Subject: Tracked bomb disposal robot, 40 a year

Hello,

We equip and train police bomb squads. They need a tracked robot with an arm and gripper, so that nobody has to walk up to a suspect package. We expect to buy 40 a year. It is a premium product: reliability comes before price, but we won't pay for show.

It has to pass doorways 750 mm wide, climb stairs of up to 35 degrees, and keep up 3 km/h on the level for an hour and a half. Our van's ramp takes 320 kg. The gripper must reach 2 m ahead of the tracks, lift 20 kg at 2 m from the arm's shoulder, and take hold of pipes up to 140 mm across. Operators will hit kerbs and car doors with it, and that must not break the arm.

It works in rain and mud. Our chargers and vehicles are 24 V, so the robot must be too. Radio is forbidden near some devices, so it also needs control and video over a cable, at 80 m at least. The hand controller is ours and not part of this job. The arm must also carry our firing-lead reel, which stays unconnected: 144 mm across, 40 mm deep, 750 g, with one M10 thread in the middle of its flat side.

A stop button on the machine must cut every drive but leave the operator a picture. If power fails on a slope or with the arm out, everything must stay where it is. Squads must be able to change a track with hand tools.

The maker is a sheet-metal, machining and welding shop. It can pay for one moulding tool at most, and its tumbling drum takes nothing longer than 300 mm, so think about who deburrs the long pieces.

Regards

# The design

## What stairs and a 20 kg lift ask

I estimate the mass at about 286 kg. The spec states 250 kg until the first one is weighed. I size on the heavier figure.

- **Stairs, 35°:** 286 × 9.81 × sin 35° / 2 = 805 N per track. At the belt's cord line (radius 91.8 mm) that is 74 N m per sprocket. With the belt dragging on plastic sliders over the stair noses, at a friction of 0.2, add 0.2 × 1,149 N × 0.0918 m = 21 N m.
- **Turning on the spot:** with friction of 0.7, 925 mm between end wheels and 570 mm between tracks, 0.7 × 2,806 × 925 / (4 × 570) = 797 N, or 73 N m.
- **Lift:** 20 kg at 2 m is 392 N m at the shoulder. Boom and head, about 40 kg at 1.2 m, add 470.

## Weight aft to lift, forward to climb

The lift wants the weight far behind the front wheels. At 35° a weight centre 400 mm up moves 280 mm toward the rear wheels, so stairs want it forward.

| Choice | Option | Result |
|---|---|---|
| Balance | Ballast at the tail | at least 44 kg (500 / 9.81 / 1.15 m), which also pulls the weight back on stairs, where it is wanted forward |
| | Tracks 254 mm longer | turning rises to 93 N m, before losses, against 100 rated |
| | **Hull slides 254 mm on the track frames** | about 200 kg × 9.81 × 0.254 = 500 N m, no ballast |
| Reach | One long boom | 600 mm longer whenever it is folded |
| | **Telescopic boom** | head pivot 1,152 to 1,752 mm from the elbow |
| Battery | Lithium | lighter, but the mass limit doesn't need it |
| | **Two 12 V, 70 Ah lead-acid blocks** | 46 kg, low in the hull; 24 V in series |

Each frame carries the hull by a stainless rail with four carriages. These bear up against welded ledges, so their screws don't carry the hull's weight in shear. A ball-screw actuator on each side moves the hull.

## A belt whose path changes

Sprocket and front idler stay on the hull while the road wheels slide, so the belt's path changes. The idler sits on a ram at 45° that can run out 55 mm and recoil 24.

A plain spring could give way when the brake holds the track: 4 N m × 40 / 0.09175 m = 1,744 N. I use a gas-hydraulic strut of 2,100 to 2,500 N with a check valve, and a relief valve for stones. Two nuts on a draw rod hold the ram in for a track change.

The belt needs cleats outside and drive teeth inside, round an endless cord ply, so the one moulding tool goes here. Six wheel pairs a side stand at 185 mm pitch. A plastic slider under each beam carries the belt over stair noses between them.

## Arm and gripper

The lower arm is an A-frame, with its feet 380 mm apart, so that the deck cover, 312 mm wide, slides out forward between them. Two shoulder actuators push and pull from a cross bar on the deck. At 15 kN peak, the bar's 20 mm stubs see 15,000 × 12.2 / 785 = 233 MPa. The 30 mm bar sees 15,000 × 50 / 2,651 = 283 MPa at its lugs, so it is 42CrMo4.

The square boom tubes stand on a corner, where V-clamps centre the outer one and stop it turning. This costs bending strength. Fully out with 20 kg, the inner tube carries about 480 N m: 480,000 / 4,000 = 120 MPa, in S355. It still overlaps the outer tube by 390 mm.

Knocks that turn the head up or down are taken at its tilt axis. The worm wheel sits on a cone clutch that slips at 300 N m.

| Axis | Needed | Available |
|---|---|---|
| Sprocket | 74 N m, or 95 on the sliders | 100, peak 135 |
| Hull shift | pushing the ram in past its 3,400 N relief valve: about 3.5 kN a side near the aft end, plus 0.7 on a 35° slope and friction | 4.4 kN, peak 6.0; close, to be tested |
| Shoulder | 860 N m; 8.4 kN each even on the shortest lever, 51 mm | 10 kN each |
| Elbow | about 870 N m; 11.0 kN on the shortest lever, 79 mm | 12 kN |
| Telescope | 45 kg straight up: 440 N, plus friction | 1 kN |
| Tilt | 196 N × 0.68 m + 43 = 176 N m | 230 |
| Roll | 20 kg held 50 mm off centre: 10 N m | 20 |
| Jaws | 196 / (2 × 0.3) = 327 N, dry | 2,500 × 26 / 128 = 508 N at the hooks |

At the slip torque the worm's thrust is 300 / 0.0452 = 6.6 kN, which angular contact bearings take. The roll pinion runs in its own bush beside the teeth, so that the gearhead's bearings see only part of their 645 N side load.

## Forty a year, one mould

| Pieces | Material | Process and what it asks |
|---|---|---|
| Hull sides, belly, deck | 5052-H32 | laser, three folds in the belly, welding; side and deck edges broken on the router, as they are too long for the drum |
| Tracks | natural rubber on bought aramid ply | moulded; parts in the belt's middle plane |
| Wheel beams | 6061-T6 | milled from bar; 11 mm corners in pockets 58 mm deep |
| Sprockets | 6061-T6 | turned, milled, broached, hard anodised |
| Arm and boom tubes | S355 | sawn box section; ties and braces closed by welding have vents |
| Arm plates and lugs | S355 | laser; pivot bores finished after welding |
| Shafts, pins, cross bar | 42CrMo4 | turned |
| Wheel axles, hubs, rams | stainless 303 | turned |
| Wheel discs, boom guides | acetal | turned, milled |
| Pivot bushes | phosphor bronze | turned |
| Gear housings, gripper body | 6061-T6 | milled from blocks |
| Roll spindle | 7075-T6 | turned, then milled |
| Jaws | 42CrMo4 | milled from both sides, hardened at fork and hook |
| Spur gears | 42CrMo4 | hobbed, hardened, bores ground |

Motors, actuators, bearings, worm set, rail guides, cameras, radio and level wind are bought.

## Power and signals across moving joints

One board in the hull drives shift, shoulder and reel. A second, on the lower arm, drives the arm's other five axes. The trunk between them therefore needs only nine cores. Coiled cords with plugs cross the elbow and telescope.

The stop button drops a contactor that feeds every drive. Radio and cameras are fed ahead of it. The reel holds 100 m of tether, and a level wind lays it.

## Building and servicing it

Weld and paint the hull, then fit track frames, tensioners and final drives. Belts, power plate and batteries follow. The rear platform, arm base and lower arm go on next. Boom and slip clutch are set up on the bench before fitting. Leads go in along the way, and the covers come last. For service, the batteries lift out through the opening under the deck cover.

## Check against the brief

- **Doorway 750 mm:** met; 661 mm over the wheel screws.
- **Mass 320 kg:** met on paper; 250 kg specified, 286 estimated. Weigh the first one.
- **Stairs 35°:** torque met on the wheels (74 of 100 N m) but not shown on the sliders: 95 of 100 (peak 135) rests on estimated mass and friction, before losses. The drag must be measured, and stronger motors fitted if it takes more than 100; grip and balance to be tested. The motors' full rating lasts 15 minutes.
- **3 km/h:** met; 100 rpm × 577 mm = 3.5 km/h.
- **1.5 hours:** to be tested; 70 Ah / 30 A = 2.3 h nominal, perhaps 1.7 at this discharge rate. The traction motors are rated for 15 minutes, so their supplier must also state the load they bear for 90.
- **Reach 2 m:** met; 2.34 m ahead of the tracks, hull aft.
- **20 kg at 2 m:** drives met; with the arm as drawn the elbow's lever is 191 mm, so it needs 870 / 0.191 = 4.6 kN. Tipping to be tested with the hull aft; I estimate 1,240 N m holding against 770. Sliding the hull forward with the arm out would take away 500, more than the 470 in hand, and the robot would tip. The controller must therefore let the hull leave its aft end only with the telescope in and the lower arm laid back to 30° or less above the deck, and keep the arm so until the hull is aft again; this lock isn't in the model yet. With the hull right forward and 20 kg held straight ahead, that asks at most 196 × 1.34 + 392 × 0.65 = 517 N m on the level, with boom and head reckoned at the tilt axis, against 1,240 - 500 = 740. This is to be tested too.
- **140 mm pipe:** met; the hooks open to 154 mm.
- **Knocks:** to be tested; sideways ones have no clutch. The sideways blow that boom and yoke bear must be worked out before release, and a sideways release added if driving can exceed it. After a slip, the head must be levelled by camera and its encoder zeroed.
- **Rain and mud:** to be tested. The bare steel jaws fall short: at a wet friction of 0.15, 20 kg needs 196 / (2 × 0.15) = 653 N against 508, and a package could drop. Before release they need rubber facings, tried wet and muddy with 20 kg, that still leave room for the 140 mm pipe. Their shape and fixing have to be worked out, so that they also bear being pressed on the floor; the model still lacks them.
- **24 V; stop button; firing-lead reel:** met; the reel bolts to a bracket on the arm's junction box.
- **Cable 80 m:** met, with 100 m.
- **Holding without power:** the track brakes hold 4 × 40 = 160 N m against 74. Hull shift, shoulder and elbow have brakes of unstated force; the supplier must confirm them for the loads in the axis table. Telescope, tilt and jaws lock themselves at rest: lead angles of 4.0°, 4.8° and 3.0°, under the 5.7° of a friction of 0.1; the tilt is to be tested under shaking. Wrist roll relies on its 500:1 gearhead: to be tested, and its motor needs a brake if it creeps.
- **Track change:** to be tested.
- **One mould, 300 mm drum:** met, but some longer pieces, such as rail guards, arm ties and boom tubes, and the inside of the cradle's fork are deburred by hand.
- **Price:** not costed.

Some weak spots stay open. The elbow uses 324.4 of its actuator's 325 mm stroke. Welding tolerances can use up the rest, so its travel must be trimmed at both ends, and the 515 mm closed length must be confirmed with the supplier. The shoulder pins' keeper screws need a short or angled driver. The boom camera is fixed, so it is aimed with the boom.

design.py (build123d, millimetres) builds the pieces and their assembly, and ends with product, the parts list, where each made piece names the folder of its shop programs. Part 1 of 6:

FILE: design.py
"""Tracked bomb disposal robot: a hull that slides along two track frames, an A-frame lower arm
a telescopic boom and a tilting head with roll and jaws. The gripper end (-x) is the front."""
import math
from contextlib import contextmanager
from functools import cache

from build123d import *


ALU, ALU_SHEET, STEEL, ALLOY = "aluminium 6061-T6", "aluminium 5052-H32", "structural steel S355", "alloy steel 42CrMo4"
STAINLESS, BRONZE, ACETAL, EPDM = "stainless steel 303", "phosphor bronze", "acetal (POM)", "rubber EPDM"
GREEN, PALE, GREY, BLACK = "#2b3820 paint", "#82866c paint", "#56646a paint", "#191a1c paint"
BRIGHT, DARK_STEEL, PLASTIC, RUBBER = "stainless steel", "blackened steel", "#202124 plastic", "#33322e rubber"
ANODISED = "#2c2e33 anodised aluminium"
SIDES = {"left": -1, "right": 1}

# Hull; outlines and hole patterns on its sides are (x, z)
HULL_HALF, SIDE_T, BELLY_T, DECK_T, BELLY_BEND = 210, 8, 5, 10, 8
NOSE_X, TAIL_X, KEEL_Z, DECK_Z = -360, 690, 115, 370
HULL_INSIDE, FLOOR_Z, CEILING_Z = HULL_HALF - SIDE_T, KEEL_Z + BELLY_T, DECK_Z - DECK_T
HULL_LINE = [(NOSE_X, CEILING_Z), (NOSE_X, 260), (-170, KEEL_Z), (585, KEEL_Z), (TAIL_X, CEILING_Z)]
HATCH_Y, HATCH_Z, HATCH_W, HATCH_H, HATCH_T, HANDLE_SPAN = 85, 315, 156, 70, 4, 100
HATCH_HOLES = [(y, z) for y in (-69, 0, 69) for z in (-27, 27)]
GASKET_T, GASKET_FREE, FOAM_FREE, COVER_T = 2, 2.5, 3, 5  # the covers squeeze their foam by a third
LID_X, LID_L, LID_W, LID_H, LID_T, LATCH_X, LATCH_Y = -135, 200, 332, 25, 2, (-143, -55), 185
COAMING, COAMING_T, LID_FOAM, LID_RISE = (195, 327, 25), 8, 5, 5.5  # the lid clears the coaming's seam and squeezes its foam by 30%
COVER_X, COVER_L, COVER_W = 185, 420, 312  # it slides out forward between the arm's feet
COVER_HOLES = [(x, y) for x in (-200, -128, -56, 176) for y in (-147, 147)] + [(x, y) for x in (-200, 200) for y in (-55, 55)]  # none under an actuator
BATTERY, BATTERY_X, TIE_ROD_X = (166, 260, 208), (9, 175), (-86, 270)  # 12 V 70 Ah blocks
BATTERY_VENT, VENT_Z = (-30, 190), 205
TRAY_T, SHELF_X, SHELF_Z = 3, -185, 240
POWER_X, POWER_W, POWER_T, BEARER_X, BEARER_H, CLEAT_GRIP, POWER_SCREWS = (292, 566), 170, 6, 300, 10, 8, [(0, -76), (0, 76)]
HULL_BOARD, ARM_BOARD, BOARD_T, BOARD_LIFT = (240, 120), (214, 76), 1.6, 8
HULL_BOARD_X = -162
HULL_BOARD_HOLES = [(x, y) for x in (-115, 0, 115) for y in (-55, 55)]
HULL_PLUG_AT = {f"J{k + 1}": (40 * (k - 2), 44) for k in range(5)} | {"J6": (88, -40), "J7": (-78, -46), "J8": (-58, -46), "J9": (-38, -46), "J10": (18, -44)}
ARM_BOARD_HOLES = [(x, y) for x in (-102, 0, 102) for y in (-33, 33)]
DRIVER_X, DRIVER_HOLES = 500, [(x, y) for x in (-45, 45) for y in (-62, 62)]
CONTACTOR_AT, FUSE_AT, FOOT_HOLES = (350, -50), (350, 45), [(-36, 0), (36, 0)]
SIDE_GLAND, BREATHER_AT = (95, 300), (413, -45)
DECK_GLANDS = [(413, y) for y in (-145, -112, 112, 145)]
LOOM_X, LOOM_Z, SHIFT_TIE = (-30, 160, 320), 328, (-30, 290)
STOP_AT, ISOLATOR_AT, CHARGE_AT, TRUNK_GLAND = (468, 160), (468, 85), (468, -60), (468, 5)

# Tracks
TRACK_Y, TRACK_W, BAND_T, CLEAT_H, TOOTH_H, TOOTH_W, TRACK_TEETH = 285, 80, 8, 12, 14, 40, 68
CORD_LINE, CORD_T, CORD_W = 3.25, 1.5, 72  # on the cord line, belt and sprocket both have a pitch of 41.2
WHEEL_D, WHEEL_W, WHEEL_PITCH, HUB_D, HUB_L = 110, 18, 185, 21, 21
AXLE_Z = CLEAT_H + BAND_T + WHEEL_D / 2
WHEEL_X = [(k - 2.5) * WHEEL_PITCH for k in range(6)]
IDLER, DRIVE = (-330, 333), (575, 290)
SPROCKET_D, SPROCKET_W, SPROCKET_TEETH, RING_BORE, SPROCKET_DISH = 177, 44, 14, 124, 117
BEAM_W, BEAM_TOP, BEAM_UNDER, BEAM_END, BEAM_POCKET = 40, 57, 30, 36, (113, 28, 58)
SLIDER_L, SLIDER_T, SLIDER_SUNK = 912, 8, 1.5
SLIDER_SCREWS = [(x + 27, 0) for x in WHEEL_X[:-1]] + [(x - 27, 0) for x in WHEEL_X[1:]]
RAIL_X, RAIL_L, RAIL_Y, RAIL_Z, CARRIER_Y, CARRIER_T, CARRIAGE_H = 50, 820, 241, 148, 240, 8, 30  # size 20 profile rail
GUARD_T, GUARD_H, GUARD_SCREWS = 1.5, 56, [(x, 22) for x in (-360, -120, 120, 360)]
RAIL_HOLES = [(k - 6.5) * 60 for k in range(14)]
CARRIER_HOLES = [(k - 2.5) * 150 for k in range(6)]
# Each frame hangs on two pairs of carriages, which bear up against ledges. It prises each with 96 N m at rest and 150 in a 3 g landing; four M5 of class 10.9 hold 205
LEDGE_X, LEDGE, CARRIAGE_PITCH, CARRIAGE_W, BED_T = (-15, 365), (150, 8, 10), 80, 44, 1
CARRIAGE_X, CARRIAGE_HOLES = [x + side * CARRIAGE_PITCH / 2 for x in LEDGE_X for side in SIDES.values()], [(x, z) for x in (-18, 18) for z in (-16, 16)]
ANCHOR, SHIFT_EYE_X, SHIFT_STROKE, CLEVIS_FOOT, CLEVIS_HOLES = (412, 168), -430, 254, 12, [(-21, 0), (26, 0)]
ANCHOR_LINE = [(-22, -20, 6), (98, -20, 10), (98, 30, 20), (64, 95, 80), (62, 172, 12), (-6, 116, 20), (-22, 40, 20)]
ANCHOR_DEPTH, ANCHOR_T, ANCHOR_BOLTS = 109, 6, [(2, 36), (66, 36), (32, 112)]
ANCHOR_SCREWS = [(45, -11), (88, -11), (88, 26), (68, 66), (55, 104), (52, 148), (26, 130), (3, 110), (-5, 76), (-12, 40)]

# Tensioner: x runs down the ram from the idler's axis
RAM_SLANT, RAM_Z, RAM_D, RAM_START, RAM_END = 45, 14, 40, 44, 174
RAM_TRAVEL = (-24, 55)  # the recoil frees 23 of belt for stones and mud; the belt takes 53 in the middle of the shift
BLOCK_X, BLOCK_T, BLOCK_TOP, BLOCK_BOLTS = 98, 34, 94, (-10, 30, 70)
BARREL_D, BARREL_TAIL_D, BARREL_FLANGE, BARREL_END, BARREL_FLOOR, SPRING_SEAT = 52, 50, (73, 6), 205, 6, 54
RAM_BUSH, RAM_WIPER = (44, 40), (47, 4)  # outside and length
SPRING_D, SPRING_L, SPRING_ROD_D, SPRING_STROKE = 32, 119, 12, 82
DRAW_Z, DRAW_ROD_L, DRAW_THREAD = 65, 160, 13  # a spanner has 14 of room round the rod beside the flange, and 26 behind it
GUIDE_PIN_X, GUIDE_PIN_Z, TAIL_T, MUD_T, MUD_OUT = 90, -38, 6, 8, 13
MUD_SCREWS, CHEEK_SCREWS = (8, 36), (135, 175, 215, 255)

# Linear actuators: 1/2 inch eyes in forks; the shoulder's are 20, on overhung pins
EYE_D, EYE_W, MOTOR_OFFSET, ACTUATOR_R, GEAR_CASE_X, GEAR_CASE_R = 12.7, 24, 74, 34, (34, 90), 26
LIFT_EYE_D, LIFT_MOTOR_OFFSET, LIFT_BOSS_D, BAR_D, PIN_FILLET = 20, 62, 32, 30, 1.5
ELBOW_CLOSED, ELBOW_STROKE, ELBOW_MOTOR_END = 515, 325, 240
ELBOW_GUIDE = (20, 40)  # lengths of the rod's bush and of the ball nut, which stays ahead of the gear case and its thrust bearing

# Lower arm: x runs from the shoulder to the elbow, z toward its front
SHOULDER, ARM_ANGLE, ARM_L, SHOULDER_RANGE = (-300, 450), 57, 680, (10, 100)
CROSS_BAR, LIFT_X, LIFT_Y = (328, 448), 200, 240  # with the arm folded and the idlers right out, the gear cases clear the cleats by 12
BASE_X, BASE_T, BASE_HOLES, LUG_T = (-355, 385), 10, (-343, -235, -100, 30, 160, 278, 372), 20
LEG_Y, LEG_W, ARM_DEPTH, ARM_WALL, LEG_X, FOOT_T = 190, 40, 50, 3, (45, 290), 6
COLUMN_W, COLUMN_WALL, COLUMN_END, FOOT_TIE_X, WAIST_TIE_X, ELBOW_CHEEK_T = 60, 4, 590, 65, 240, 8
FOOT_TIE_Z = (LEG_W - ARM_DEPTH) / 2  # it lies flat, level with the legs' rear faces, to leave room for the elbow's gear case
COLUMN_DRAIN_X, COLUMN_DRAIN_D = 10, 6  # just above the seam at the column's foot
BRACE_RUN = LEG_Y - COLUMN_W / 2
ELBOW_EYE, ELBOW_RANGE, ELBOW_LUG_T = (-200, 15), (-40, 70), 12
ELBOW_FOOT = (-22, 55)  # the actuator's rear eye, and its gear case with it, stand low enough for the unit to close with the boom folded
PIVOT_D, BUSH_D, BUSH_PLAY, LASHING_X = 25, 31, 0.5, -258
BUSH_BORE = PIVOT_D + 0.08  # pressing closes it by 0.05 at most, which leaves 0.05 over the plated pin
KEEPER, FOOT_SCREWS = [(-19.5, 0)], [(x, z) for x in (-18, 30) for z in (-30, 30)]
JUNCTION_AT, JUNCTION, JUNCTION_FLOOR, JUNCTION_LID_T = (435, -12), (240, 134, 42), 5, 3
JUNCTION_GLANDS, JUNCTION_GLAND_Z, JUNCTION_WALL, ARM_BOARD_Y = (-80, -52, -22, 22, 52, 80), 21, 9, -18
JUNCTION_FEET = [(x, JUNCTION_AT[1] + y) for x in (-80, 80) for y in (-15, 15)]
JUNCTION_SCREWS = [(x, y) for x in (-115.5, 115.5) for y in (-58, 0, 58)] + [(x, y) for x in (-37, 37) for y in (-62.5, 62.5)]
DISC_AT, DISC_D, DISC_SCREWS = (94, 65), 144, [(70, 18), (100, 18)]

# Boom: x from the elbow, z from the boom's axis; both tubes stand on a corner
BOOM_RISE, OUTER, OUTER_WALL, INNER, INNER_WALL, TUBE_R = 66, 50, 3, 38, 4, 5
OUTER_X, INNER_X, TELESCOPE_RANGE = (-1002, 148), (-1152, -152), (-140, 460)
CRADLE_W, CLAMP_X, CAMERA_CLAMP_X, CLAMP_L, CLAMP_H = 52, (-125, 71), -350, 40, 42
CLAMP_SCREWS, CLAMP_FEET = [(0, -41), (0, 41)], [(0, -17), (0, 17)]
GUIDE_FLANGE, GUIDE_SCREW_X, SPIGOT_SCREW_X, PLUG_SCREW_X, NUT_CARRIER_L, PLUG_L = 10, 18, 16, 20, 35, 40
NUT_SCREWS, DOG_SCREW_X = [(y, z) for y in (-15, 15) for z in (-15, 15)], (12, 28)
CASE_R, CASE_L, CASE_COVER_T, CASE_CAP_L, BOOM_SPACER_L = 53, 48, 20, 66, 30
BOOM_MODULE, BOOM_TEETH, BOOM_GEAR_X, BOOM_GEAR_W = 2, 42, 9, 20
BOOM_CENTRES = BOOM_MODULE * BOOM_TEETH
CAMERA_AT, CAMERA_DIP, MOUNT_W, BRACKET_T = (-440, -98, -21), 7, 74, 5
MOUNT_SCREWS, CAMERA_SCREWS, FINDER_SCREWS = [(14, 22), (50, 22)], [(30, -16), (30, 16)], [(-70, 74), (25, 74)]

# Tilt drive, about the head's pivot
HEAD_X, HEAD_DIP, TILT_HALF, TILT_POCKET = -1292, 67, 36, 99
WORM_HOB, WORM_TEETH, WORM_D, WORM_WHEEL_W = 2.5, 36, 30, 26
WORM_HELIX = math.degrees(math.asin(WORM_HOB / WORM_D))
WORM_MODULE = WORM_HOB / math.cos(math.radians(WORM_HELIX))
WORM_Z, WORM_LEAD = (WORM_MODULE * WORM_TEETH + WORM_D) / 2, math.pi * WORM_MODULE
WORM_BOX_X, WORM_HALF, WORM_SEAT, WORM_SHIM = (-50, 92), 20, (-35.5, 38), 0.5
# The wheel sits on a cone, which 11 kN of a disc spring make slip at 300 N m: a push, a drag or a knock on the gripper turns the head and harms nothing
CONE_D, CONE_ANGLE, CLUTCH_FACE, CLUTCH_THREAD, CLUTCH_SPRING_H, CLUTCH_NUT_T = 66, 8, 2, 40, 5, 5.8
WORM_FLANGE, WORM_SCREWS = 54, [(y, z) for y in (-21, 21) for z in (-21, 21)]

# Head: z runs from the pivot to the jaws, x toward the camera
YOKE_HALF, YOKE_T, YOKE_Z, YOKE_SQUARE, YOKE_SCREWS = 38, 12, (108, 140), 19, [(-27, 124), (27, 124)]
YOKE_PLAY = 0.12  # comes off the tilt shaft's squares, so that the end caps can draw the cheeks home onto the seal sleeves
LINK_D, LINK_WALL, LINK_Z, LINK_SCREW_Z, LINK_PORT_Z, STRAP_Z = 50, 3, (114, 436), (126, 424), 348, 310
BODY_HALF, BODY_Z, ROLL_CASE_Z, ROLL_COVER_Z, ROLL_COVER_T, ROLL_FLOOR = 40, 410, 494, 520, 10, 505
BOX_X, BOX_W, BOX_Z, BOX_WALL, SOCKET_Z = (-120, -40), 60, 262, 4, 305
STAY_T, STAY_SCREWS, STAY_BOX_SCREWS = 8, [(-52, 108), (-52, 128)], [(-60, 290), (-90, 290)]
ROLL_MODULE, ROLL_TEETH, ROLL_GEAR_Z, ROLL_GEAR_W, ROLL_HUB_L = 1.5, 44, 507, 12, 18
ROLL_CENTRES = ROLL_MODULE * ROLL_TEETH
ROLL_BUSH = (20, 22, 15)  # bore, outside and length; its seat also centres the gearhead
ROLL_JOURNAL = (ROLL_BUSH[0] - 0.04, ROLL_HUB_L - 1)  # the ground part of the pinion's hub: diameter and length
GRINDING_STOCK = 0.12  # a side
BODY_SCREWS, ROLL_CASE_SCREWS = [(x, y) for x in (-32, 32) for y in (-32, 32)], [(-108, -30), (-108, 30)]
HOOD_X, HOOD_Z, HOOD_T, HOOD_BAR_T, HOOD_SCREWS, HEAD_CAMERA_SCREWS = 100, (362, 528), 2, 3, [(20, 428), (20, 474)], (430, 490)
JAW_Y, JAW_Z, JAW_L, JAW_T, JAW_OPEN, JAW_SWING, JAW_MOTOR_Z = 26, 570, 142, 20, 3, 34.5, 500
JAW_LEVER, JAW_THROAT, JAW_HOOK = 17, (-6, 100), 128
CROSSHEAD_Z = JAW_Z + JAW_Y * math.tan(math.radians(JAW_OPEN - JAW_LEVER))

# Rear platform
PLATFORM_X, PLATFORM_T = (432, 752), 6
PLATFORM_Z = DECK_Z + PLATFORM_T
PLATFORM_HOLES = [(x, y) for x in (530, 668) for y in (-192, 192)]
DECK_TUBE_AT, DECK_TUBE_D, DECK_TUBE_H = (476, -168), 55, 185
REEL, REEL_Y, REEL_GAP, REEL_R, REEL_CHEEK_T, REEL_COVER_T = (600, 472), -17, 186, 92, 10, 1.5
LEVEL_X, LEVEL_ROD_Z, LEVEL_EYE_Z, LEVEL_LEAD, LEVEL_TRAVEL = 107.5, -40, -21, 9, 140  # the level wind moves one cable's width a turn of the drum
PULLEY_D, PULLEY_Y, PULLEY_W, PULLEY_FLANGE_D, PULLEY_HUB = (32.2, 65.6), 80.5, 11, 37, 2  # AT5, 21 and 42 teeth
LEVEL_BELT_W, LEVEL_BELT_BACK = 8, 1.5  # if the guide jams, the reel's peak pulls the belt with 240 N; its nine teeth in mesh bear about 250
REEL_FEET, REEL_COVER_ARC, REEL_COVER_SCREWS = (-40, 40), (25, 200), (35, 90, 190)
POST_AT, POST, POST_WALL, POST_CAP_T = (716, -182), (60, 40, 144), 3, 6
RADIO_AT, RADIO, RADIO_FEET = (718, 150), (64, 100, 184), [(x, y) for x in (-14, 22) for y in (-38, 38)]
MAST_X, MAST_D, MAST_WALL, MAST_Z, MAST_SCREWS = 778, 25, 2, (545, 805), [(12, -16), (12, 16)]
GUIDE_AT, GUIDE_ANGLE, GUIDE_BOLTS, GUIDE_LUG_T, GUIDE_FLAT = (728, 396), 41, (0, 26), 6, 18
GUIDE_SOCKET_L, GUIDE_ROD, GUIDE_SLEEVE, GUIDE_EYE_Z = 112, (85, 330), (295, 505), 34


def circle_of(d, count, start=0):
    """Points evenly spaced on a pitch circle."""
    return [polar(d / 2, start + 360 * k / count) for k in range(count)]


def polar(r, angle):
    return r * math.cos(math.radians(angle)), r * math.sin(math.radians(angle))


def about(centre, points):
    """A pattern, moved to a centre."""
    return [(centre[0] + a, centre[1] + b) for a, b in points]


DRIVE_BOLTS, RING_SCREWS, BARREL_SCREWS = circle_of(94, 6), circle_of(142, 7), circle_of(63, 4, 45)
CASE_SCREWS = [polar(49, a) for a in (120, 240)] + about((BOOM_CENTRES, 0), [polar(49, a) for a in (-60, 60)]) + [(BOOM_CENTRES / 2, z) for z in (-49, 49)]
BOOM_MOTOR_SCREWS, ROLL_MOTOR_SCREWS = circle_of(52, 4, 45), circle_of(32, 4, 45)
TILT_COVER_SCREWS = [polar(54, a) for a in (15, 165, 215, 270, 325)]
DECK_TUBE_SCREWS, DRUM_SCREWS, REEL_MOTOR_SCREWS, SLIP_RING_SCREWS = circle_of(70, 4, 45), circle_of(52, 4, 45), circle_of(116, 4, 45), circle_of(46, 3, 90)

# Frames of the links, as the robot stands
BOARD = Pos(HULL_BOARD_X, 0, SHELF_Z) * Rot(0, 0, -90)
RAM = Pos(IDLER[0], 0, IDLER[1]) * Rot(0, RAM_SLANT, 0)
ARM = Pos(SHOULDER[0], 0, SHOULDER[1]) * Rot(0, -ARM_ANGLE, 0)
BOX = ARM * Pos(*JUNCTION_AT, -ARM_DEPTH / 2) * Rot(180, 0, 0)
ELBOW = ARM * Pos(ARM_L, 0, 0) * Rot(0, ARM_ANGLE, 0)
BOOM = ELBOW * Pos(0, 0, BOOM_RISE)
CASE = BOOM * Pos(OUTER_X[1], 0, 0)
CAMERA = BOOM * Pos(CAMERA_AT) * Rot(0, -CAMERA_DIP, 0)
TILT = BOOM * Pos(HEAD_X, 0, 0)
HEAD = TILT * Rot(0, 270 - HEAD_DIP, 0)
DRUM = Pos(REEL[0], REEL_Y, REEL[1])
GUIDE = Pos(GUIDE_AT[0], 0, GUIDE_AT[1]) * Rot(0, -GUIDE_ANGLE, 0)
FAIRLEAD = GUIDE * Pos(GUIDE_SLEEVE[1], 0, 0) * Rot(-90, 0, 0)
CORNER = Rot(45, 0, 0)

# ---------------------------------------------------------------- Features

PITCH = {3: 0.5, 4: 0.7, 5: 0.8, 6: 1, 8: 1.25, 10: 1.5, 12: 1.75, 16: 1.5, 17: 1, 23: 1, 40: 1}  # ISO 261; fine threads for glands, plugs and the clutch
CLEAR = {3: 3.4, 4: 4.5, 5: 5.5, 6: 6.6, 8: 9, 10: 11, 12: 13.5}  # ISO 273, medium
PRESS, K5, N7 = 0.06, 0.01, 0.02  # oversize of a pressed bush and of a shaft in a ball bearing; undersize of the bearing's seat
WAY = {sign + axis: Vector(*(int(sign + "1") * (axis == a) for a in "xyz")) for sign in "+-" for axis in "xyz"}
UP, DOWN = (Align.CENTER, Align.CENTER, Align.MIN), (Align.CENTER, Align.CENTER, Align.MAX)
CUT, CENTRE = Mode.SUBTRACT, [(0, 0)]
PIECES = {}


def on(side, level, points=CENTRE, frame=Pos()):
    """Seats on the face that looks toward side: points give the two other coordinates, and each seat's z points out of the face."""
    k = "xyz".index(side[1])
    return [frame * Plane((*p[:k], level, *p[k:]), WAY["+y" if k == 0 else "+x"], WAY[side]).location for p in points]


def seat(side, level, point=(0, 0), frame=Pos()):
    return on(side, level, [point], frame)[0]


def flats(x, size, frame=Pos()):
    """A seat on each of the four faces of a square section that lies along x."""
    return [frame * Rot(angle, 0, 0) * Pos(x, 0, size / 2) for angle in (0, 90, 180, 270)]


def side_plane(y):
    """A plane for (x, z) sketches; they extrude toward -y."""
    return Plane.XZ.offset(-y)


def outline(*corners, mode=Mode.ADD):
    """Sketches a polygon; a third number rounds that corner."""
    face = Face(Wire.make_polygon([c[:2] for c in corners]))
    for corner in corners:
        if len(corner) == 3:
            face = face.fillet_2d(corner[2], [face.vertices().sort_by_distance(corner[:2])[0]])
    return add(face if face.normal_at().Z > 0 else -face, mode=mode)


def section(*steps):
    """Half the section of a round piece from (diameter, z) corners; a third number chamfers that corner."""
    corners, points = [Vector(s[0] / 2, 0, s[1]) for s in steps], []
    for k, (step, here) in enumerate(zip(steps, corners)):
        beside = corners[k - 1], corners[(k + 1) % len(steps)]
        points += [here + (other - here).normalized() * step[2] for other in beside] if len(step) == 3 else [here]
    return Face(Wire.make_polygon(points))


def turn(*steps, at=(Pos(),), mode=Mode.ADD):
    """Revolves a section about the z of each seat."""
    with Locations(*at):
        add(Solid.revolve(section(*steps), 360, Axis.Z), mode=mode)


def block(x, y, z, r=0, along=Axis.Z, mode=Mode.ADD):
    """A box between limits (a single number is a centred size), with its edges along one axis rounded."""
    limits = [sorted(v) if isinstance(v, tuple) else (-v / 2, v / 2) for v in (x, y, z)]
    box = Solid.make_box(*(hi - lo for lo, hi in limits), Plane(tuple(lo for lo, _ in limits)))
    add(box.fillet(r, box.edges().filter_by(along)) if r else box, mode=mode)


def boss(seats, d, height):
    with Locations(*seats):
        Cylinder(d / 2, height, align=UP)


def drill(seats, d, depth):
    with Locations(*seats):
        Cylinder(d / 2, depth, align=DOWN, mode=CUT)


def bore(seats, d, depth, lead=0.5):
    """A fitted hole with a lead-in."""
    turn((0, 0), (d + 2 * lead, 0), (d, -lead), (d, -depth), (0, -depth), at=seats, mode=CUT)


def tap(seats, d, depth):
    """A blind thread, with the tapping drill's run-out and point."""
    core, floor = d - PITCH[d], -depth - 2 * PITCH[d]
    turn((0, 0), (d, 0), (d, -depth), (core, -depth), (core, floor), (0, floor - 0.3 * core), at=seats, mode=CUT)


def countersink(seats, d, depth, sunk=0):
    """A clearance hole for an ISO 10642 screw, whose head lies so far under the face."""
    head = 2.24 * d + 2 * sunk
    turn((0, 0), (head, 0), (CLEAR[d], (CLEAR[d] - head) / 2), (CLEAR[d], -depth), (0, -depth), at=seats, mode=CUT)


def hexagon(across, z0, z1, mode=Mode.ADD):
    with BuildSketch(Plane.XY.offset(z0)) as sketch:
        RegularPolygon(across / 2, 6, major_radius=False)
    extrude(sketch.sketch, z1 - z0, mode=mode)


KEYS = {8: (7, 4, 3.3), 6: (6, 3.5, 2.8), 5: (5, 3, 2.3), 4: (4, 2.5, 1.8)}  # DIN 6885: width: height, depth in the shaft, depth in the hub


def keyseat(d, z, width, length, angle=0):
    """A closed key seat in a shaft along z, so many degrees round from +x."""
    with BuildSketch(Plane.YZ.rotated((0, 0, angle)).offset(d / 2 - KEYS[width][1])) as sketch:
        with Locations((0, z)):
            SlotOverall(length, width, rotation=90)
    extrude(sketch.sketch, KEYS[width][0], mode=CUT)


def keyway(d, width, z):
    """A broached keyway on the +x side of a bore along z."""
    block((0, d / 2 + KEYS[width][2]), width, z, mode=CUT)


BACKLASH = 0.08  # of the module


def teeth(module, count, addendum=1):
    """The face of an involute gear, pressure angle 20 degrees, with a tooth on +x."""
    pitch, pressure = module * count / 2, math.radians(20)
    base, tip, root = pitch * math.cos(pressure), pitch + addendum * module, pitch - 1.25 * module

    def half(r):
        roll = math.acos(min(base / r, 1))
        return math.degrees((math.pi / 2 - BACKLASH) / count + math.tan(pressure) - pressure - math.tan(roll) + roll)

    radii, edges = [root + (tip - root) * k / 5 for k in range(6)], []
    for k in range(count):
        mid, following = 360 * k / count, 360 * (k + 1) / count
        rising, falling = ([polar(r, mid + way * half(r)) for r in radii] for way in (-1, 1))
        edges += [Edge.make_spline([Vector(p) for p in rising]), Edge.make_three_point_arc(rising[-1], polar(tip, mid), falling[-1]),
                  Edge.make_spline([Vector(p) for p in falling[::-1]]), Edge.make_line(falling[0], polar(root, following - half(root)))]
    return Face(Wire(edges))


def threads(seats, d, depth, male=False):
    """The threads of a bought part, from each seat inward."""
    return [{"male": male, "d": d, "pitch": PITCH[d], "from": s.position, "to": (s * Pos(0, 0, -depth)).position} for s in seats]


def listed(function, entry):
    """Enters make_<piece> in the parts list."""
    PIECES[function.__name__[5:].replace("_", " ").capitalize()] = entry
    return cache(function)


def made(material, finish, **more):
    return lambda function: listed(function, {"folder": function.__name__[5:], "material": material, "finish": finish, **more})


def bought(name, finish, **more):
    return lambda function: listed(function, {"bought": name, "finish": finish, **more})


# ---------------------------------------------------------------- Standard parts

SCREW_STANDARDS = {"Cap": "ISO4762", "Button": "ISO7380", "Countersunk": "ISO10642", "Set": "ISO4026"}
CAP_HEADS = {3: (5.5, 2.5), 4: (7, 3), 5: (8.5, 4), 6: (10, 5), 8: (13, 6), 10: (16, 8)}  # head, key
BUTTON_HEADS = {3: (5.7, 2), 4: (7.6, 2.5), 5: (9.5, 3), 6: (10.5, 4), 8: (14, 5), 10: (17.5, 6)}
BEARINGS = {6002: (15, 32, 9), 6005: (25, 47, 12), 6202: (15, 35, 11), 6206: (30, 62, 16), 6804: (20, 32, 7), 6809: (45, 58, 7), 6810: (50, 65, 7),
            7203: (17, 40, 12), 7303: (17, 47, 14)}
SEAT = {number: round(outside - N7, 2) for number, (_, outside, _) in BEARINGS.items()}


@cache
def make_screw(kind, d, length):
    tip = [(d, -length, min(0.12 * d, 0.6)), (0, -length)]
    head, key = (CAP_HEADS if kind == "Cap" else BUTTON_HEADS)[d]
    with BuildPart() as screw:
        if kind == "Cap":
            turn((0, d), (head, d, 0.1 * d), (head, 0), (d, 0), *tip)
            hexagon(key, 0.45 * d, d, CUT)
        elif kind == "Button":
            with BuildSketch(Plane.XZ):
                with BuildLine():
                    rim, crown = (head / 2, 0.08 * d), (0.2 * head, 0.55 * d)
                    Polyline(crown, (0, crown[1]), (0, 0), (head / 2, 0), rim)
                    RadiusArc(crown, rim, 0.6 * head)
                make_face()
            revolve(axis=Axis.Z)
            turn((0, 0), (d, 0), *tip)
            hexagon(key, 0.22 * d, d, CUT)
        elif kind == "Countersunk":
            turn((0, 0), (2.24 * d, 0), (d, -0.62 * d), *tip)
            hexagon(key, -0.44 * d, 0, CUT)
        else:
            turn((0, 0), (d, 0), *tip)
            hexagon(d / 2, -0.45 * d, 0, CUT)
    return screw.part


@cache
def make_bearing(number, ring):
    d, outside, width = BEARINGS[number]
    split, rim = d + 0.32 * (outside - d), outside - 0.3 * (outside - d)
    with BuildPart() as bearing:
        if ring == "inner":
            turn((d, 0, 0.3), (split, 0), (split, width), (d, width, 0.3))
        else:
            turn((split + 0.1, 0.4), (rim, 0.4), (rim, 0), (outside, 0, 0.3), (outside, width, 0.3), (rim, width), (rim, width - 0.4), (split + 0.1, width - 0.4))
    return bearing.part


@cache
def make_key(width, length):
    with BuildPart() as key:
        with BuildSketch(Plane.YZ):
            SlotOverall(length, width, rotation=90)
        extrude(amount=KEYS[width][0])
    return key.part


ROLLER_BEARING = "cylindrical roller bearing NJ 206, 30x62x16, static rating 36 kN"  # a stone that opens the tensioner's valve puts 12 kN on it


@bought(ROLLER_BEARING, "steel", material="bearing steel 100Cr6", grams=155)
def make_roller_bearing_outer_ring():
    return make_bearing(6206, "outer")


@bought(ROLLER_BEARING, "steel", material="bearing steel 100Cr6", grams=55)
def make_roller_bearing_inner_ring():
    return make_bearing(6206, "inner")


def lock_nut(d, across, height, collar):
    with BuildPart() as nut:
        hexagon(across, 0, height)
        turn((0, height), (0.94 * across, height), (0.8 * across, collar), (0, collar))
        drill(on("+z", collar), d, collar)
    return nut.part


@bought("ISO7040 M8", BRIGHT)
def make_tie_rod_nut():
    return lock_nut(8, 13, 6.8, 9.2)


@bought("ISO7040 M12", BRIGHT)
def make_lead_screw_lock_nut():
    return lock_nut(12, 18, 10.8, 14.4)


@bought("DIN6799 10", BRIGHT)
def make_pin_clip():
    with BuildPart() as clip:
        turn((10, 0), (20, 0), (20, 1.2), (10, 1.2))
        block((0, 10), 8.6, (0, 1.2), mode=CUT)
    return clip.part


def ring(inside, outside, length, edge=0.3):
    corners = (inside, 0), (outside, 0), (outside, length), (inside, length)
    with BuildPart() as sleeve:
        turn(*((*corner, edge) if length > 3 else corner for corner in corners))
    return sleeve.part


def lip_seal(shaft, outside, width):
    with BuildPart() as seal:
        turn((shaft, 1), (shaft + 3, 1), (shaft + 3, width - 2), (outside - 3, width - 2), (outside - 3, 0), (outside, 0, 0.4), (outside, width), (shaft + 1, width))
    return seal.part


@bought("shaft seal DIN 3760 48x62x7", RUBBER, material="rubber NBR", grams=18)
def make_drive_seal():
    return lip_seal(WEAR_SLEEVE[1], 62, 7)


@bought("shaft seal DIN 3760 32x42x7", RUBBER, material="rubber NBR", grams=9)
def make_tilt_seal():
    return lip_seal(32, 42, 7)


SEALING_T = 1  # of a sealing washer


@bought("bonded seal M4 with NBR lip", BRIGHT, material="stainless steel 304", grams=0.3)
def make_small_sealing_washer():
    return ring(4.1, 8, SEALING_T)


@bought("bonded seal M5 with NBR lip", BRIGHT, material="stainless steel 304", grams=0.4)
def make_middle_sealing_washer():
    return ring(5.1, 10, SEALING_T)


@bought("bonded seal M10 with NBR lip", BRIGHT, material="stainless steel 304", grams=1)
def make_large_sealing_washer():
    return ring(10.1, 17, SEALING_T)


def grommet(hole, cable, length):
    with BuildPart() as sleeve:
        turn((cable, -length), (hole + 0.4, -length, 0.8), (hole + 0.4, 0), (hole + 4, 0), (hole + 4, 2, 0.8), (cable, 2))
    return sleeve.part


@bought("push-in grommet for a hole of 18", RUBBER, material=EPDM, grams=2)
def make_grommet():
    return grommet(18, 7, 5)


@bought("sleeve grommet for a hole of 18, 25 long", RUBBER, material=EPDM, grams=5)
def make_sleeve_grommet():
    return grommet(18, 12, 25)


@bought("tube bung with cable hole, for a bore of 21", RUBBER, material=EPDM, grams=4)
def make_mast_bung():
    return grommet(MAST_D - 2 * MAST_WALL, 5, 8)


@bought("breather vent M16x1.5 with PTFE membrane, IP68", PLASTIC, material="PA6", grams=5, threads=threads(on("+z", 0), 16, 10, True))
def make_breather():  # evens out the hull's pressure
    with BuildPart() as vent:
        turn((0, -10), (16, -10, 0.8), (16, 3), (19, 3), (19, 8, 1.5), (0, 8))
        hexagon(20, 0, 3)
    return vent.part


VENT_MOUTH = seat("+y", 16, (0, 12))


@bought("push-in elbow M10 for a 6 mm hose, with sintered flame arrester", "brass", material="brass C360", grams=18, threads=threads(on("+z", 0), 10, 10, True))
def make_vent_elbow():  # leads a battery's gas out through the hull's side
    with BuildPart() as elbow:
        turn((0, -10), (10, -10, 0.8), (10, 0), (12, 0), (12, 19, 2), (0, 19))
        hexagon(14, 0, 4)
        posts([VENT_MOUTH], 11, 16)
        drill(on("-z", -10), 5, 24)
        drill([VENT_MOUTH], 4, 16)
    return elbow.part


@bought("grease nipple DIN 71412 A M6", BRIGHT, material="stainless steel 303", grams=2, threads=threads(on("+z", 0), 6, 5, True))
def make_grease_nipple():
    with BuildPart() as nipple:
        turn((0, -5), (6, -5, 0.5), (6, 3), (4.5, 4), (4.5, 6), (6.5, 7), (4.5, 10), (0, 10))
        hexagon(7, 0, 3)
    return nipple.part


BARREL_L, CORD_PLUG_L = 14, 40  # of an M17 socket, and of its plug beyond the mouth
SOCKET_THREADS = threads(on("+z", 0), 16, JUNCTION_WALL, True) + threads(on("+z", BARREL_L), 17, 9, True)


def panel_socket():
    with BuildPart() as socket:
        turn((0, -JUNCTION_WALL), (16, -JUNCTION_WALL, 0.8), (16, 0), (17, 0), (17, BARREL_L, 0.5), (0, BARREL_L))
        hexagon(20, 0, 3)
    return socket.part


def cord_plug():
    with BuildPart() as plug:
        turn((17, -8), (21, -8, 0.8), (21, 8), (19, 9), (19, 24), (14, 27), (10, CORD_PLUG_L), (0, CORD_PLUG_L), (0, 0), (17, 0))
    return plug.part


@bought("M17 panel socket, 6 poles, coded, with wires, IP67", BLACK, material="zinc", grams=30, threads=SOCKET_THREADS)
def make_cord_socket():
    return panel_socket()


@bought("M17 panel socket, 12 poles, with wires, IP67", BLACK, material="zinc", grams=30, threads=SOCKET_THREADS)
def make_head_cord_socket():
    return panel_socket()


@bought("M17 cable plug, 6 poles, coded, with cable clamp, IP67", PLASTIC, material="zinc", grams=45, threads=threads(on("-z", -8), 17, 8))
def make_cord_plug():
    return cord_plug()


@bought("M17 cable plug, 12 poles, with cable clamp, IP67", PLASTIC, material="zinc", grams=45, threads=threads(on("-z", -8), 17, 8))
def make_head_cord_plug():
    return cord_plug()


@bought("GLAND M16", PLASTIC)
def make_cable_gland():
    with BuildPart() as gland:
        turn((0, -8), (16, -8), (16, 0), (15.2, 0), (15.2, 5.5), (21.2, 5.5), (21.2, 19), (15.2, 25), (0, 25))
        hexagon(19, 0, 3.5)
        drill(on("+z", 25), 8.4, 33)
    return gland.part


@bought("cable tie mount 20 x 20, bonded", PLASTIC, material="PA6", grams=1)
def make_tie_mount():
    with BuildPart() as mount:
        block(20, 20, (0, 1.5), 2)
        block(10, 8, (0, 5))
        block(5.5, 8, (1.5, 3.5), mode=CUT)
    return mount.part


@bought("hexagon spacer M3x8, male and female", "brass", material="brass C360", grams=1.5,
        threads=threads(on("+z", BOARD_LIFT), 3, 6) + threads(on("+z", 0), 3, 4, True))
def make_board_spacer():
    with BuildPart() as spacer:
        hexagon(5.5, 0, BOARD_LIFT)
        boss(on("-z", 0), 3, 4)
        drill(on("+z", BOARD_LIFT), 3, 6)
    return spacer.part


# ---------------------------------------------------------------- Hull

def side_point(frame, x, z):
    """The (x, z) in the product of a point in a link's frame."""
    spot = (frame * Pos(x, 0, z)).position
    return spot.X, spot.Z


BLOCK_HOLES = [side_point(RAM, BLOCK_X, z) for z in BLOCK_BOLTS]
VENT_HOLES = [(x + BATTERY_VENT[0], VENT_Z) for x in BATTERY_X]


def folded(corners, thickness, radius):
    """Sketches the section of a folded sheet: corners run along its outside, turning left."""
    points = [Vector(c) for c in corners]
    inward = [(b - a).normalized().rotate(Axis.Z, 90) for a, b in zip(points, points[1:])]
    shifts = [inward[0], *((a + b) / (1 + a.dot(b)) for a, b in zip(inward, inward[1:])), inward[-1]]
    inner = [tuple(p + s * thickness)[:2] for p, s in zip(points, shifts)]
    outline(corners[0], *((*c, radius + thickness) for c in corners[1:-1]), corners[-1], inner[-1], *((*c, radius) for c in inner[-2:0:-1]), inner[0])


@made(ALU_SHEET, GREEN)
def make_hull_side():
    with BuildPart() as side:
        with BuildSketch():
            outline(HULL_LINE[0], *((*c, BELLY_BEND + BELLY_T) for c in HULL_LINE[1:-1]), HULL_LINE[-1])
        extrude(amount=SIDE_T)
        drill(on("+z", SIDE_T, [DRIVE]), 76.4, SIDE_T)
        drill(on("+z", SIDE_T, about(DRIVE, DRIVE_BOLTS)), CLEAR[8], SIDE_T)
        drill(on("+z", SIDE_T, about(ANCHOR, ANCHOR_BOLTS) + BLOCK_HOLES), CLEAR[10], SIDE_T)
        for x in CARRIAGE_X:
            drill(on("+z", SIDE_T, about((x, RAIL_Z), CARRIAGE_HOLES)), CLEAR[5], SIDE_T)
        drill(on("+z", SIDE_T, [SIDE_GLAND]), 16, SIDE_T)
        drill(on("+z", SIDE_T, VENT_HOLES), 10, SIDE_T)
    return side.part


@made(ALU_SHEET, GREEN)
def make_hull_belly():
    heel, tail = Vector(HULL_LINE[-2]), Vector(HULL_LINE[-1])
    slope = (tail - heel).normalized()
    end = tail - slope * (BELLY_T * slope.X / slope.Y)  # the inner edge meets the deck
    with BuildPart() as belly:
        with BuildSketch(Plane.XZ):
            folded([*HULL_LINE[:-1], (end.X, end.Y)], BELLY_T, BELLY_BEND)
        extrude(amount=HULL_INSIDE, both=True)
        for y in (-HATCH_Y, HATCH_Y):
            with Locations((NOSE_X, y, HATCH_Z)):
                block((0, BELLY_T), HATCH_W - 40, HATCH_H - 30, 8, Axis.X, CUT)
            drill(on("-x", NOSE_X, about((y, HATCH_Z), HATCH_HOLES)), 5, BELLY_T)
    return belly.part


@made(ALU_SHEET, GREEN)
def make_deck():
    with BuildPart() as deck:
        block((NOSE_X, TAIL_X), 2 * HULL_HALF, (-DECK_T, 0))
        with BuildSketch():
            with Locations((LID_X, 0)):
                RectangleRounded(LID_L - 24, LID_W - 32, 15)
            with Locations((COVER_X, 0)):
                RectangleRounded(COVER_L - 40, COVER_W - 36, 15)
        extrude(amount=-DECK_T, mode=CUT)
        drill(on("+z", 0, about((COVER_X, 0), COVER_HOLES)), 5, DECK_T)
        drill(on("+z", 0, [(x, y) for x in BASE_HOLES for y in (-LEG_Y, LEG_Y)] + PLATFORM_HOLES), 8, DECK_T)
        drill(on("+z", 0, DECK_GLANDS + [TRUNK_GLAND, BREATHER_AT]), 16, DECK_T)
        for _, spot, barrel in PANEL_UNITS:
            drill(on("+z", 0, [spot]), barrel + 0.3, DECK_T)
    return deck.part


@made(ALU_SHEET, GREEN)
def make_board_shelf():
    with BuildPart() as shelf:
        block(170, 2 * HULL_INSIDE, (-BELLY_T, 0))
        drill(on("+z", 0, HULL_BOARD_HOLES, Pos(-SHELF_X, 0, -SHELF_Z) * BOARD), 3, BELLY_T)
    return shelf.part


@made(ALU_SHEET, GREEN)
def make_power_plate():  # fitted out on the bench
    with BuildPart() as plate:
        block(POWER_X, POWER_W, (0, POWER_T), 5)
        drill(on("+z", POWER_T, about((DRIVER_X, 0), DRIVER_HOLES) + about(CONTACTOR_AT, FOOT_HOLES) + about(FUSE_AT, FOOT_HOLES)), 5, POWER_T)
        drill(on("+z", POWER_T, about((BEARER_X, 0), POWER_SCREWS)), CLEAR[6], POWER_T)
    return plate.part


@made(ALU, GREEN)
def make_power_bearer():
    with BuildPart() as bar:
        block(16, POWER_W, (0, BEARER_H))
        drill(on("+z", BEARER_H, POWER_SCREWS), 6, BEARER_H)
    return bar.part


@made(ALU, GREEN)
def make_power_cleat():  # takes the power plate's rear edge, under the deck
    with BuildPart() as cleat:
        block(2 * CLEAT_GRIP, 120, (0, 22))
        block((-CLEAT_GRIP, 0.5), 120, (BEARER_H, BEARER_H + POWER_T + 0.8), mode=CUT)
    return cleat.part


@made(ALU_SHEET, GREEN)
def make_battery_tray():
    half = BATTERY[1] / 2 + 2 * TRAY_T
    with BuildPart() as tray:
        with BuildSketch(Plane.YZ):
            folded([(-half, 35), (-half, 0), (half, 0), (half, 35)], TRAY_T, TRAY_T)
        extrude(amount=BATTERY[0] - 6, both=True)
    return tray.part


@made(ALU, GREEN)
def make_battery_stop():
    with BuildPart() as stop:
        block(20, 200, (0, 15))
        drill(on("+z", 15), 8, 15)
    return stop.part


@made(EPDM, RUBBER)
def make_battery_pad():  # takes up the tolerance of batteries and welding
    with BuildPart() as pad:
        block(200, 11, (0, GASKET_FREE), 2)
    return pad.part


@made(ALU_SHEET, BLACK)
def make_battery_strap():
    span = TIE_ROD_X[1] - TIE_ROD_X[0]
    with BuildPart() as strap:
        block(span + 22, 30, (0, 8), 5)
        drill(on("+z", 8, [(-span / 2, 0), (span / 2, 0)]), CLEAR[8], 8)
    return strap.part


@bought("ROD M8x230", BRIGHT)
def make_tie_rod():
    with BuildPart() as rod:
        turn((0, 0), (8, 0, 0.6), (8, -230, 0.6), (0, -230))
    return rod.part


BATTERY_POLES = {"minus": (0, -95), "plus": (0, 95)}  # both blocks stand the same way round, so their link runs diagonally


@bought("sealed lead-acid battery 12 V 70 Ah, M6 terminals, two handles in the lid, central gas outlet", "#4a4d52 plastic", material="ABS", grams=23000)
def make_battery():
    with BuildPart() as battery:
        block(BATTERY[0], BATTERY[1], (0, BATTERY[2]), 6)
        boss(on("+z", BATTERY[2], BATTERY_POLES.values()), 16, 3)
        with Locations(*on("+z", BATTERY[2], [(0, -50), (0, 50)])):
            block(100, 56, (-32, 0), 8, mode=CUT)
            block(100, 14, (-10, 0))
    return battery.part


DRIVER_STUDS = dict(zip(("left 1", "left 2", "plus", "minus", "right 1", "right 2"), on("+z", 41, [(-44, 18 * (k - 2.5)) for k in range(6)])))
DRIVER_SOCKETS = dict(zip(("left", "command", "right"), on("+z", 44, [(-20, y) for y in (-35, 0, 35)])))
CONTACTOR_STUDS, FUSE_STUDS, ISOLATOR_STUDS = on("+z", 61, [(-15, 0), (15, 0)]), on("+z", 33, [(-18, 0), (18, 0), (15, -20)]), on("-z", -43, [(-10, 0), (10, 0)])
FUSE_TABS = dict(zip(("drives", "logic", "charger"), on("-x", -29, [(y, 18) for y in (-7, 7, 21)])))


def posts(seats, d, height):
    """Terminal posts and lead outlets, which end at their seats."""
    boss([place * Pos(0, 0, -height) for place in seats], d, height)


@bought("dual motor driver 24 V 2 x 80 A with brake outputs", "#30343a paint", material=ALU, grams=700)
def make_traction_driver():
    with BuildPart() as driver:
        block(110, 140, (0, 4), 4)
        block(110, 108, (4, 38), 4)
        with GridLocations(0, 12, 1, 9):
            block((-5, 50), 3, (38, 48))
        posts(DRIVER_STUDS.values(), 12, 3)
        with Locations(*DRIVER_SOCKETS.values()):
            block(13, 9, (-6, 0))
        drill(on("+z", 4, DRIVER_HOLES), CLEAR[5], 4)
    return driver.part

@bought("sealed contactor 200 A, coil 24 V 3 W with suppressor and solder lugs", PLASTIC, material="PA6-GF30 V0", grams=430)
def make_contactor():
    with BuildPart() as contactor:
        block(86, 22, (0, 4), 8)
        turn((0, 0), (56, 0), (56, 58, 2), (0, 58))
        posts(CONTACTOR_STUDS, 14, 3)
        drill(on("+z", 4, FOOT_HOLES), CLEAR[5], 4)
    return contactor.part


@bought("fuse block 32 V with a slow 125 A main fuse and branches of 30 A, 15 A and 3 A", PLASTIC, material="PA6-GF30 V0", grams=160)
def make_fuse_block():
    with BuildPart() as fuse:
        block(86, 22, (0, 4), 8)
        block(58, 56, (0, 30), 4)
        posts(FUSE_STUDS, 14, 3)
        drill(on("+z", 4, FOOT_HOLES), CLEAR[5], 4)
    return fuse.part


PANEL_UNITS = [("Stop button", STOP_AT, 22), ("Isolator", ISOLATOR_AT, 36), ("Charging socket", CHARGE_AT, 24)]


def barrel_thread(d, male):
    return [{"male": male, "d": d, "pitch": 1, "from": [0, 0, 0], "to": [0, 0, -18 if male else 5]}]


def panel_nut(barrel):
    with BuildPart() as nut:
        turn((barrel, 0), (barrel + 7, 0), (barrel + 7, 5), (barrel, 5))
        drill(on("+z", 5, circle_of(barrel + 7, 4)), 3, 5)
    return nut.part


@bought("slotted ring nut M22x1", "brass", material="brass C360", threads=barrel_thread(22, False))
def make_stop_button_nut():
    return panel_nut(22)


@bought("slotted ring nut M36x1", "brass", material="brass C360", threads=barrel_thread(36, False))
def make_isolator_nut():
    return panel_nut(36)


@bought("slotted ring nut M24x1", "brass", material="brass C360", threads=barrel_thread(24, False))
def make_charging_socket_nut():
    return panel_nut(24)


def panel_unit(barrel, depth, *top):
    """A control whose threaded barrel is held in the deck by a ring nut; its collar carries its own seal."""
    with BuildPart() as unit:
        turn((0, -depth), (barrel, -depth), (barrel, 0), *top)
    return unit.part


@bought("emergency stop button 22 mm, latching, 1 NC, 24 V 6 A, solder lugs, IP65", "#c0281e plastic", material="PA6", grams=60, threads=barrel_thread(22, True))
def make_stop_button():
    return panel_unit(22, 40, (30, 0), (30, 12), (20, 12), (20, 20), (40, 20), (40, 32, 4), (0, 32))


@bought("battery isolator switch 48 V 200 A, IP67", PLASTIC, material="PA6-GF30 V0", grams=180, threads=barrel_thread(36, True))
def make_isolator():
    with BuildPart() as isolator:
        add(panel_unit(36, 40, (54, 0), (54, 10, 2), (0, 10)))
        block(10, 46, (10, 28), 4)
        posts(ISOLATOR_STUDS, 12, 3)
    return isolator.part


@bought("charging socket 24 V 16 A, 2 poles, with cap, IP67", PLASTIC, material="PA6", grams=40, threads=barrel_thread(24, True))
def make_charging_socket():
    return panel_unit(24, 28, (34, 0), (34, 4), (28, 4), (28, 18, 2), (0, 18))


def bare_board(size, holes, pegs=()):
    with BuildPart() as board:
        block(*size, (0, BOARD_T))
        drill(on("+z", BOARD_T, holes), 3.2, BOARD_T)
        if pegs:
            drill(on("+z", BOARD_T, pegs), 3, BOARD_T)
    return board.part


@made("FR4", "green")
def make_hull_board():
    return bare_board(HULL_BOARD, HULL_BOARD_HOLES)


@made("FR4", "green")
def make_arm_board():
    six_way, others = [(-4.2, 31.3), (4.2, 31.3)], {"J1": [(-8.4, 31.3), (8.4, 31.3)], "J3": [(-5.35, 33.3), (5.35, 33.3)], "J4": [(0, 33.3)]}
    return bare_board(ARM_BOARD, ARM_BOARD_HOLES, [peg for k, x in enumerate(JUNCTION_GLANDS, 1) for peg in about((x, 0), others.get(f"J{k}", six_way))])


def screwed_cover(length, width, thickness, holes, size, window=None):
    with BuildPart() as cover:
        block(length, width, (0, thickness), 6)
        if window:
            block(*window, (0, thickness), 8, mode=CUT)
        drill(on("+z", thickness, holes), CLEAR[size], thickness)
    return cover.part


@made(ALU_SHEET, GREY)
def make_deck_cover():
    return screwed_cover(COVER_L, COVER_W, COVER_T, COVER_HOLES, 5)


@made("foam", RUBBER)
def make_deck_cover_gasket():  # closed-cell EPDM
    return screwed_cover(COVER_L, COVER_W, FOAM_FREE, COVER_HOLES, 5, (COVER_L - 40, COVER_W - 36))


@made(ALU_SHEET, GREEN)
def make_nose_hatch():
    with BuildPart() as hatch:
        add(screwed_cover(HATCH_W, HATCH_H, HATCH_T, HATCH_HOLES, 5))
        drill(on("+z", HATCH_T, [(-HANDLE_SPAN / 2, 0), (HANDLE_SPAN / 2, 0)]), CLEAR[4], HATCH_T)
    return hatch.part


@made("foam", RUBBER)
def make_hatch_gasket():  # closed-cell EPDM; the hatch bows 0.03 between its screws, against 1 of squeeze
    return screwed_cover(HATCH_W, HATCH_H, FOAM_FREE, HATCH_HOLES, 5, (HATCH_W - 40, HATCH_H - 30))


HANDLE_FEET = on("-z", 0, [(-HANDLE_SPAN / 2, 0), (HANDLE_SPAN / 2, 0)])


@bought("bow handle 8 mm, M4", BRIGHT, material="stainless steel 304", grams=60, threads=threads(HANDLE_FEET, 4, 10))
def make_hatch_handle():
    half = HANDLE_SPAN / 2
    with BuildPart() as handle:
        with BuildLine(Plane.XZ):
            FilletPolyline((-half, 0), (-half, 32), (half, 32), (half, 0), radius=14)
        with BuildSketch():
            with Locations((-half, 0)):
                Circle(4)
        sweep()
        drill(HANDLE_FEET, 4, 10)
    return handle.part


@made(ALU_SHEET, "#4c4f4a paint")
def make_electronics_lid():
    flat_l, flat_w = LID_L / 2 - 2 * LID_T, LID_W / 2 - 2 * LID_T
    with BuildPart() as lid:
        for plane, half, reach in ((Plane.XZ, LID_L / 2, flat_w), (Plane.YZ, LID_W / 2, flat_l)):
            with BuildSketch(plane):
                folded([(half, 0), (half, LID_H), (-half, LID_H), (-half, 0)], LID_T, LID_T)
            extrude(amount=reach - LID_T, both=True)
    return lid.part


@made("foam", RUBBER)
def make_lid_gasket():  # closed-cell EPDM
    with BuildPart() as gasket:
        block(LID_L - 4 * LID_T, LID_W - 4 * LID_T, (0, LID_FOAM), 7)
        block(COAMING[0] - 2 * COAMING_T, COAMING[1] - 2 * COAMING_T, (0, LID_FOAM), 2, mode=CUT)
    return gasket.part


@made(ALU, GREEN)
def make_long_coaming():
    with BuildPart() as bar:
        block(COAMING_T, COAMING[1], (0, COAMING[2]))
    return bar.part


@made(ALU, GREEN)
def make_short_coaming():
    with BuildPart() as bar:
        block(COAMING[0] - 2 * COAMING_T, COAMING_T, (0, COAMING[2]))
    return bar.part


LATCH_SCREWS = [(x, LATCH_Y - LEG_Y) for x in (-13, 13)]


@bought("toggle latch, brass", "brass", material="brass C260", grams=28)
def make_lid_latch():
    reach, top = LATCH_Y - LID_W / 2, LID_RISE + LID_H - BASE_T
    with BuildPart() as latch:
        block(36, (-13, 12), (0, 2), 3)
        with BuildSketch(Plane.YZ):
            outline((-7, 2), (12, 2), (reach, 8), (reach, top), (reach + 12, top), (reach + 12, top + 2.5), (8, top + 2.5, 5), (-7, 9, 3))
        extrude(amount=8, both=True)
        drill(on("+z", 2, LATCH_SCREWS), CLEAR[4], 2)
    return latch.part


# ---------------------------------------------------------------- Tracks

def belt_path(wheels, rise=0):
    """The inner face of a belt round (centre, radius) wheels, listed anticlockwise, or a line so far outside it."""
    pairs = list(zip(wheels, wheels[1:] + wheels[:1]))
    normals = [(b - a).normalized().rotate(Axis.Z, -math.degrees(math.acos((ra - rb) / (b - a).length))) for (a, ra), (b, rb) in pairs]
    edges = []
    for ((a, ra), (b, rb)), here, following in zip(pairs, normals, normals[1:] + normals[:1]):
        edges.append(Edge.make_line(a + here * (ra + rise), b + here * (rb + rise)))
        edges.append(Edge.make_three_point_arc(*(b + n * (rb + rise) for n in (here, (here - following).normalized().rotate(Axis.Z, 90), following))))
    return edges


def band(wheels, inside, outside):
    """The face between two lines round the wheels."""
    return Face(Wire(belt_path(wheels, outside)), [Wire(belt_path(wheels, inside))])


TRACK_WHEELS = [(Vector(WHEEL_X[0], AXLE_Z), WHEEL_D / 2), (Vector(WHEEL_X[-1], AXLE_Z), WHEEL_D / 2), (Vector(DRIVE), SPROCKET_D / 2), (Vector(IDLER), WHEEL_D / 2)]


def tooth_places():
    """A place for each inner tooth, evenly spaced on the cord line, with y pointing into the loop; the first lies in the middle of the sprocket's wrap."""
    edges = belt_path(TRACK_WHEELS, CORD_LINE)
    length = sum(e.length for e in edges)
    first, places = sum(e.length for e in edges[:3]) + edges[3].length / 2, []
    for k in range(TRACK_TEETH):
        run = (first + k * length / TRACK_TEETH) % length
        for edge in edges:
            if run <= edge.length:
                break
            run -= edge.length
        way = edge.tangent_at(run / edge.length)
        places.append(Pos(edge.position_at(run / edge.length)) * Rot(0, 0, math.degrees(math.atan2(way.Y, way.X))) * Pos(0, CORD_LINE))
    return places


@bought("endless rubberised aramid cord ply 72 x 1.5, 2800 long, 48 cords, 60 kN", "#8a7a3a fabric", material="fabric", grams=390, flexible=True)
def make_track_cords():  # carry the belt's pull, and stretch 0.1% under it
    with BuildPart() as ply:
        extrude(band(TRACK_WHEELS, CORD_LINE - CORD_T / 2, CORD_LINE + CORD_T / 2), CORD_W / 2, both=True)
    return ply.part


@cache
def track_form():
    """The belt's outside, with the marks in its edges of the mould's prongs that hold the cords."""
    places, tread = tooth_places(), -BAND_T - CLEAT_H
    with BuildPart() as form:
        with BuildSketch():
            add(band(TRACK_WHEELS, 0, BAND_T))
            with Locations(*places[::2]):
                outline((-16, -4), (-8, tread, 4), (8, tread, 4), (16, -4))
        extrude(amount=TRACK_W / 2, both=True)
        with BuildSketch():
            with Locations(*places):
                outline((-11, -2), (11, -2), (3, TOOTH_H), (-3, TOOTH_H))
        extrude(amount=TOOTH_W / 2, both=True)
        with Locations(*(place * Pos(0, -CORD_LINE, side * TRACK_W / 2) for place in places[::2] for side in SIDES.values())):
            Box(5, 3, TRACK_W - CORD_W + 4, mode=CUT)
    return form.part


@made("rubber NR", RUBBER)
def make_track():
    with BuildPart() as track:
        add(track_form())
        add(make_track_cords(), mode=CUT)
    return track.part


@made(ACETAL, PLASTIC)
def make_wheel_disc():
    with BuildPart() as disc:
        turn((HUB_D - 0.1, 0, 0.5), (WHEEL_D, 0, 2), (WHEEL_D, WHEEL_W, 2), (30.4, WHEEL_W, 0.5), (30.4, WHEEL_W - 3), (HUB_D - 0.1, WHEEL_W - 3, 0.5))
    return disc.part


@made(STAINLESS, "#a09f8c metal")
def make_wheel_hub():
    with BuildPart() as hub:
        turn((15, 0, 0.3), (HUB_D, 0, 0.5), (HUB_D, HUB_L - 4), (30, HUB_L - 4), (30, HUB_L, 0.8), (CLEAR[8], HUB_L), (CLEAR[8], 15), (15, 15))
    return hub.part


@made(STAINLESS, BRIGHT)
def make_wheel_axle():
    collar, seat_end, end = BEAM_W / 2 - BEARINGS[6202][2], BEAM_W / 2, BEAM_W / 2 + 14
    with BuildPart() as axle:
        turn((0, -end), (14.96, -end, 0.6), (14.96, -seat_end), (15 + K5, -seat_end), (15 + K5, -collar), (20, -collar),
             (20, collar), (15 + K5, collar), (15 + K5, seat_end), (14.96, seat_end), (14.96, end, 0.6), (0, end))
        tap(on("+z", end) + on("-z", -end), 8, 16)
    return axle.part


def wheel_seats(points):
    """Two 6202 seats with a shoulder between them, across a piece as wide as the beam."""
    drill(on("+y", BEAM_W / 2, points), 30, BEAM_W)
    bore(on("+y", BEAM_W / 2, points) + on("-y", -BEAM_W / 2, points), SEAT[6202], BEARINGS[6202][2])
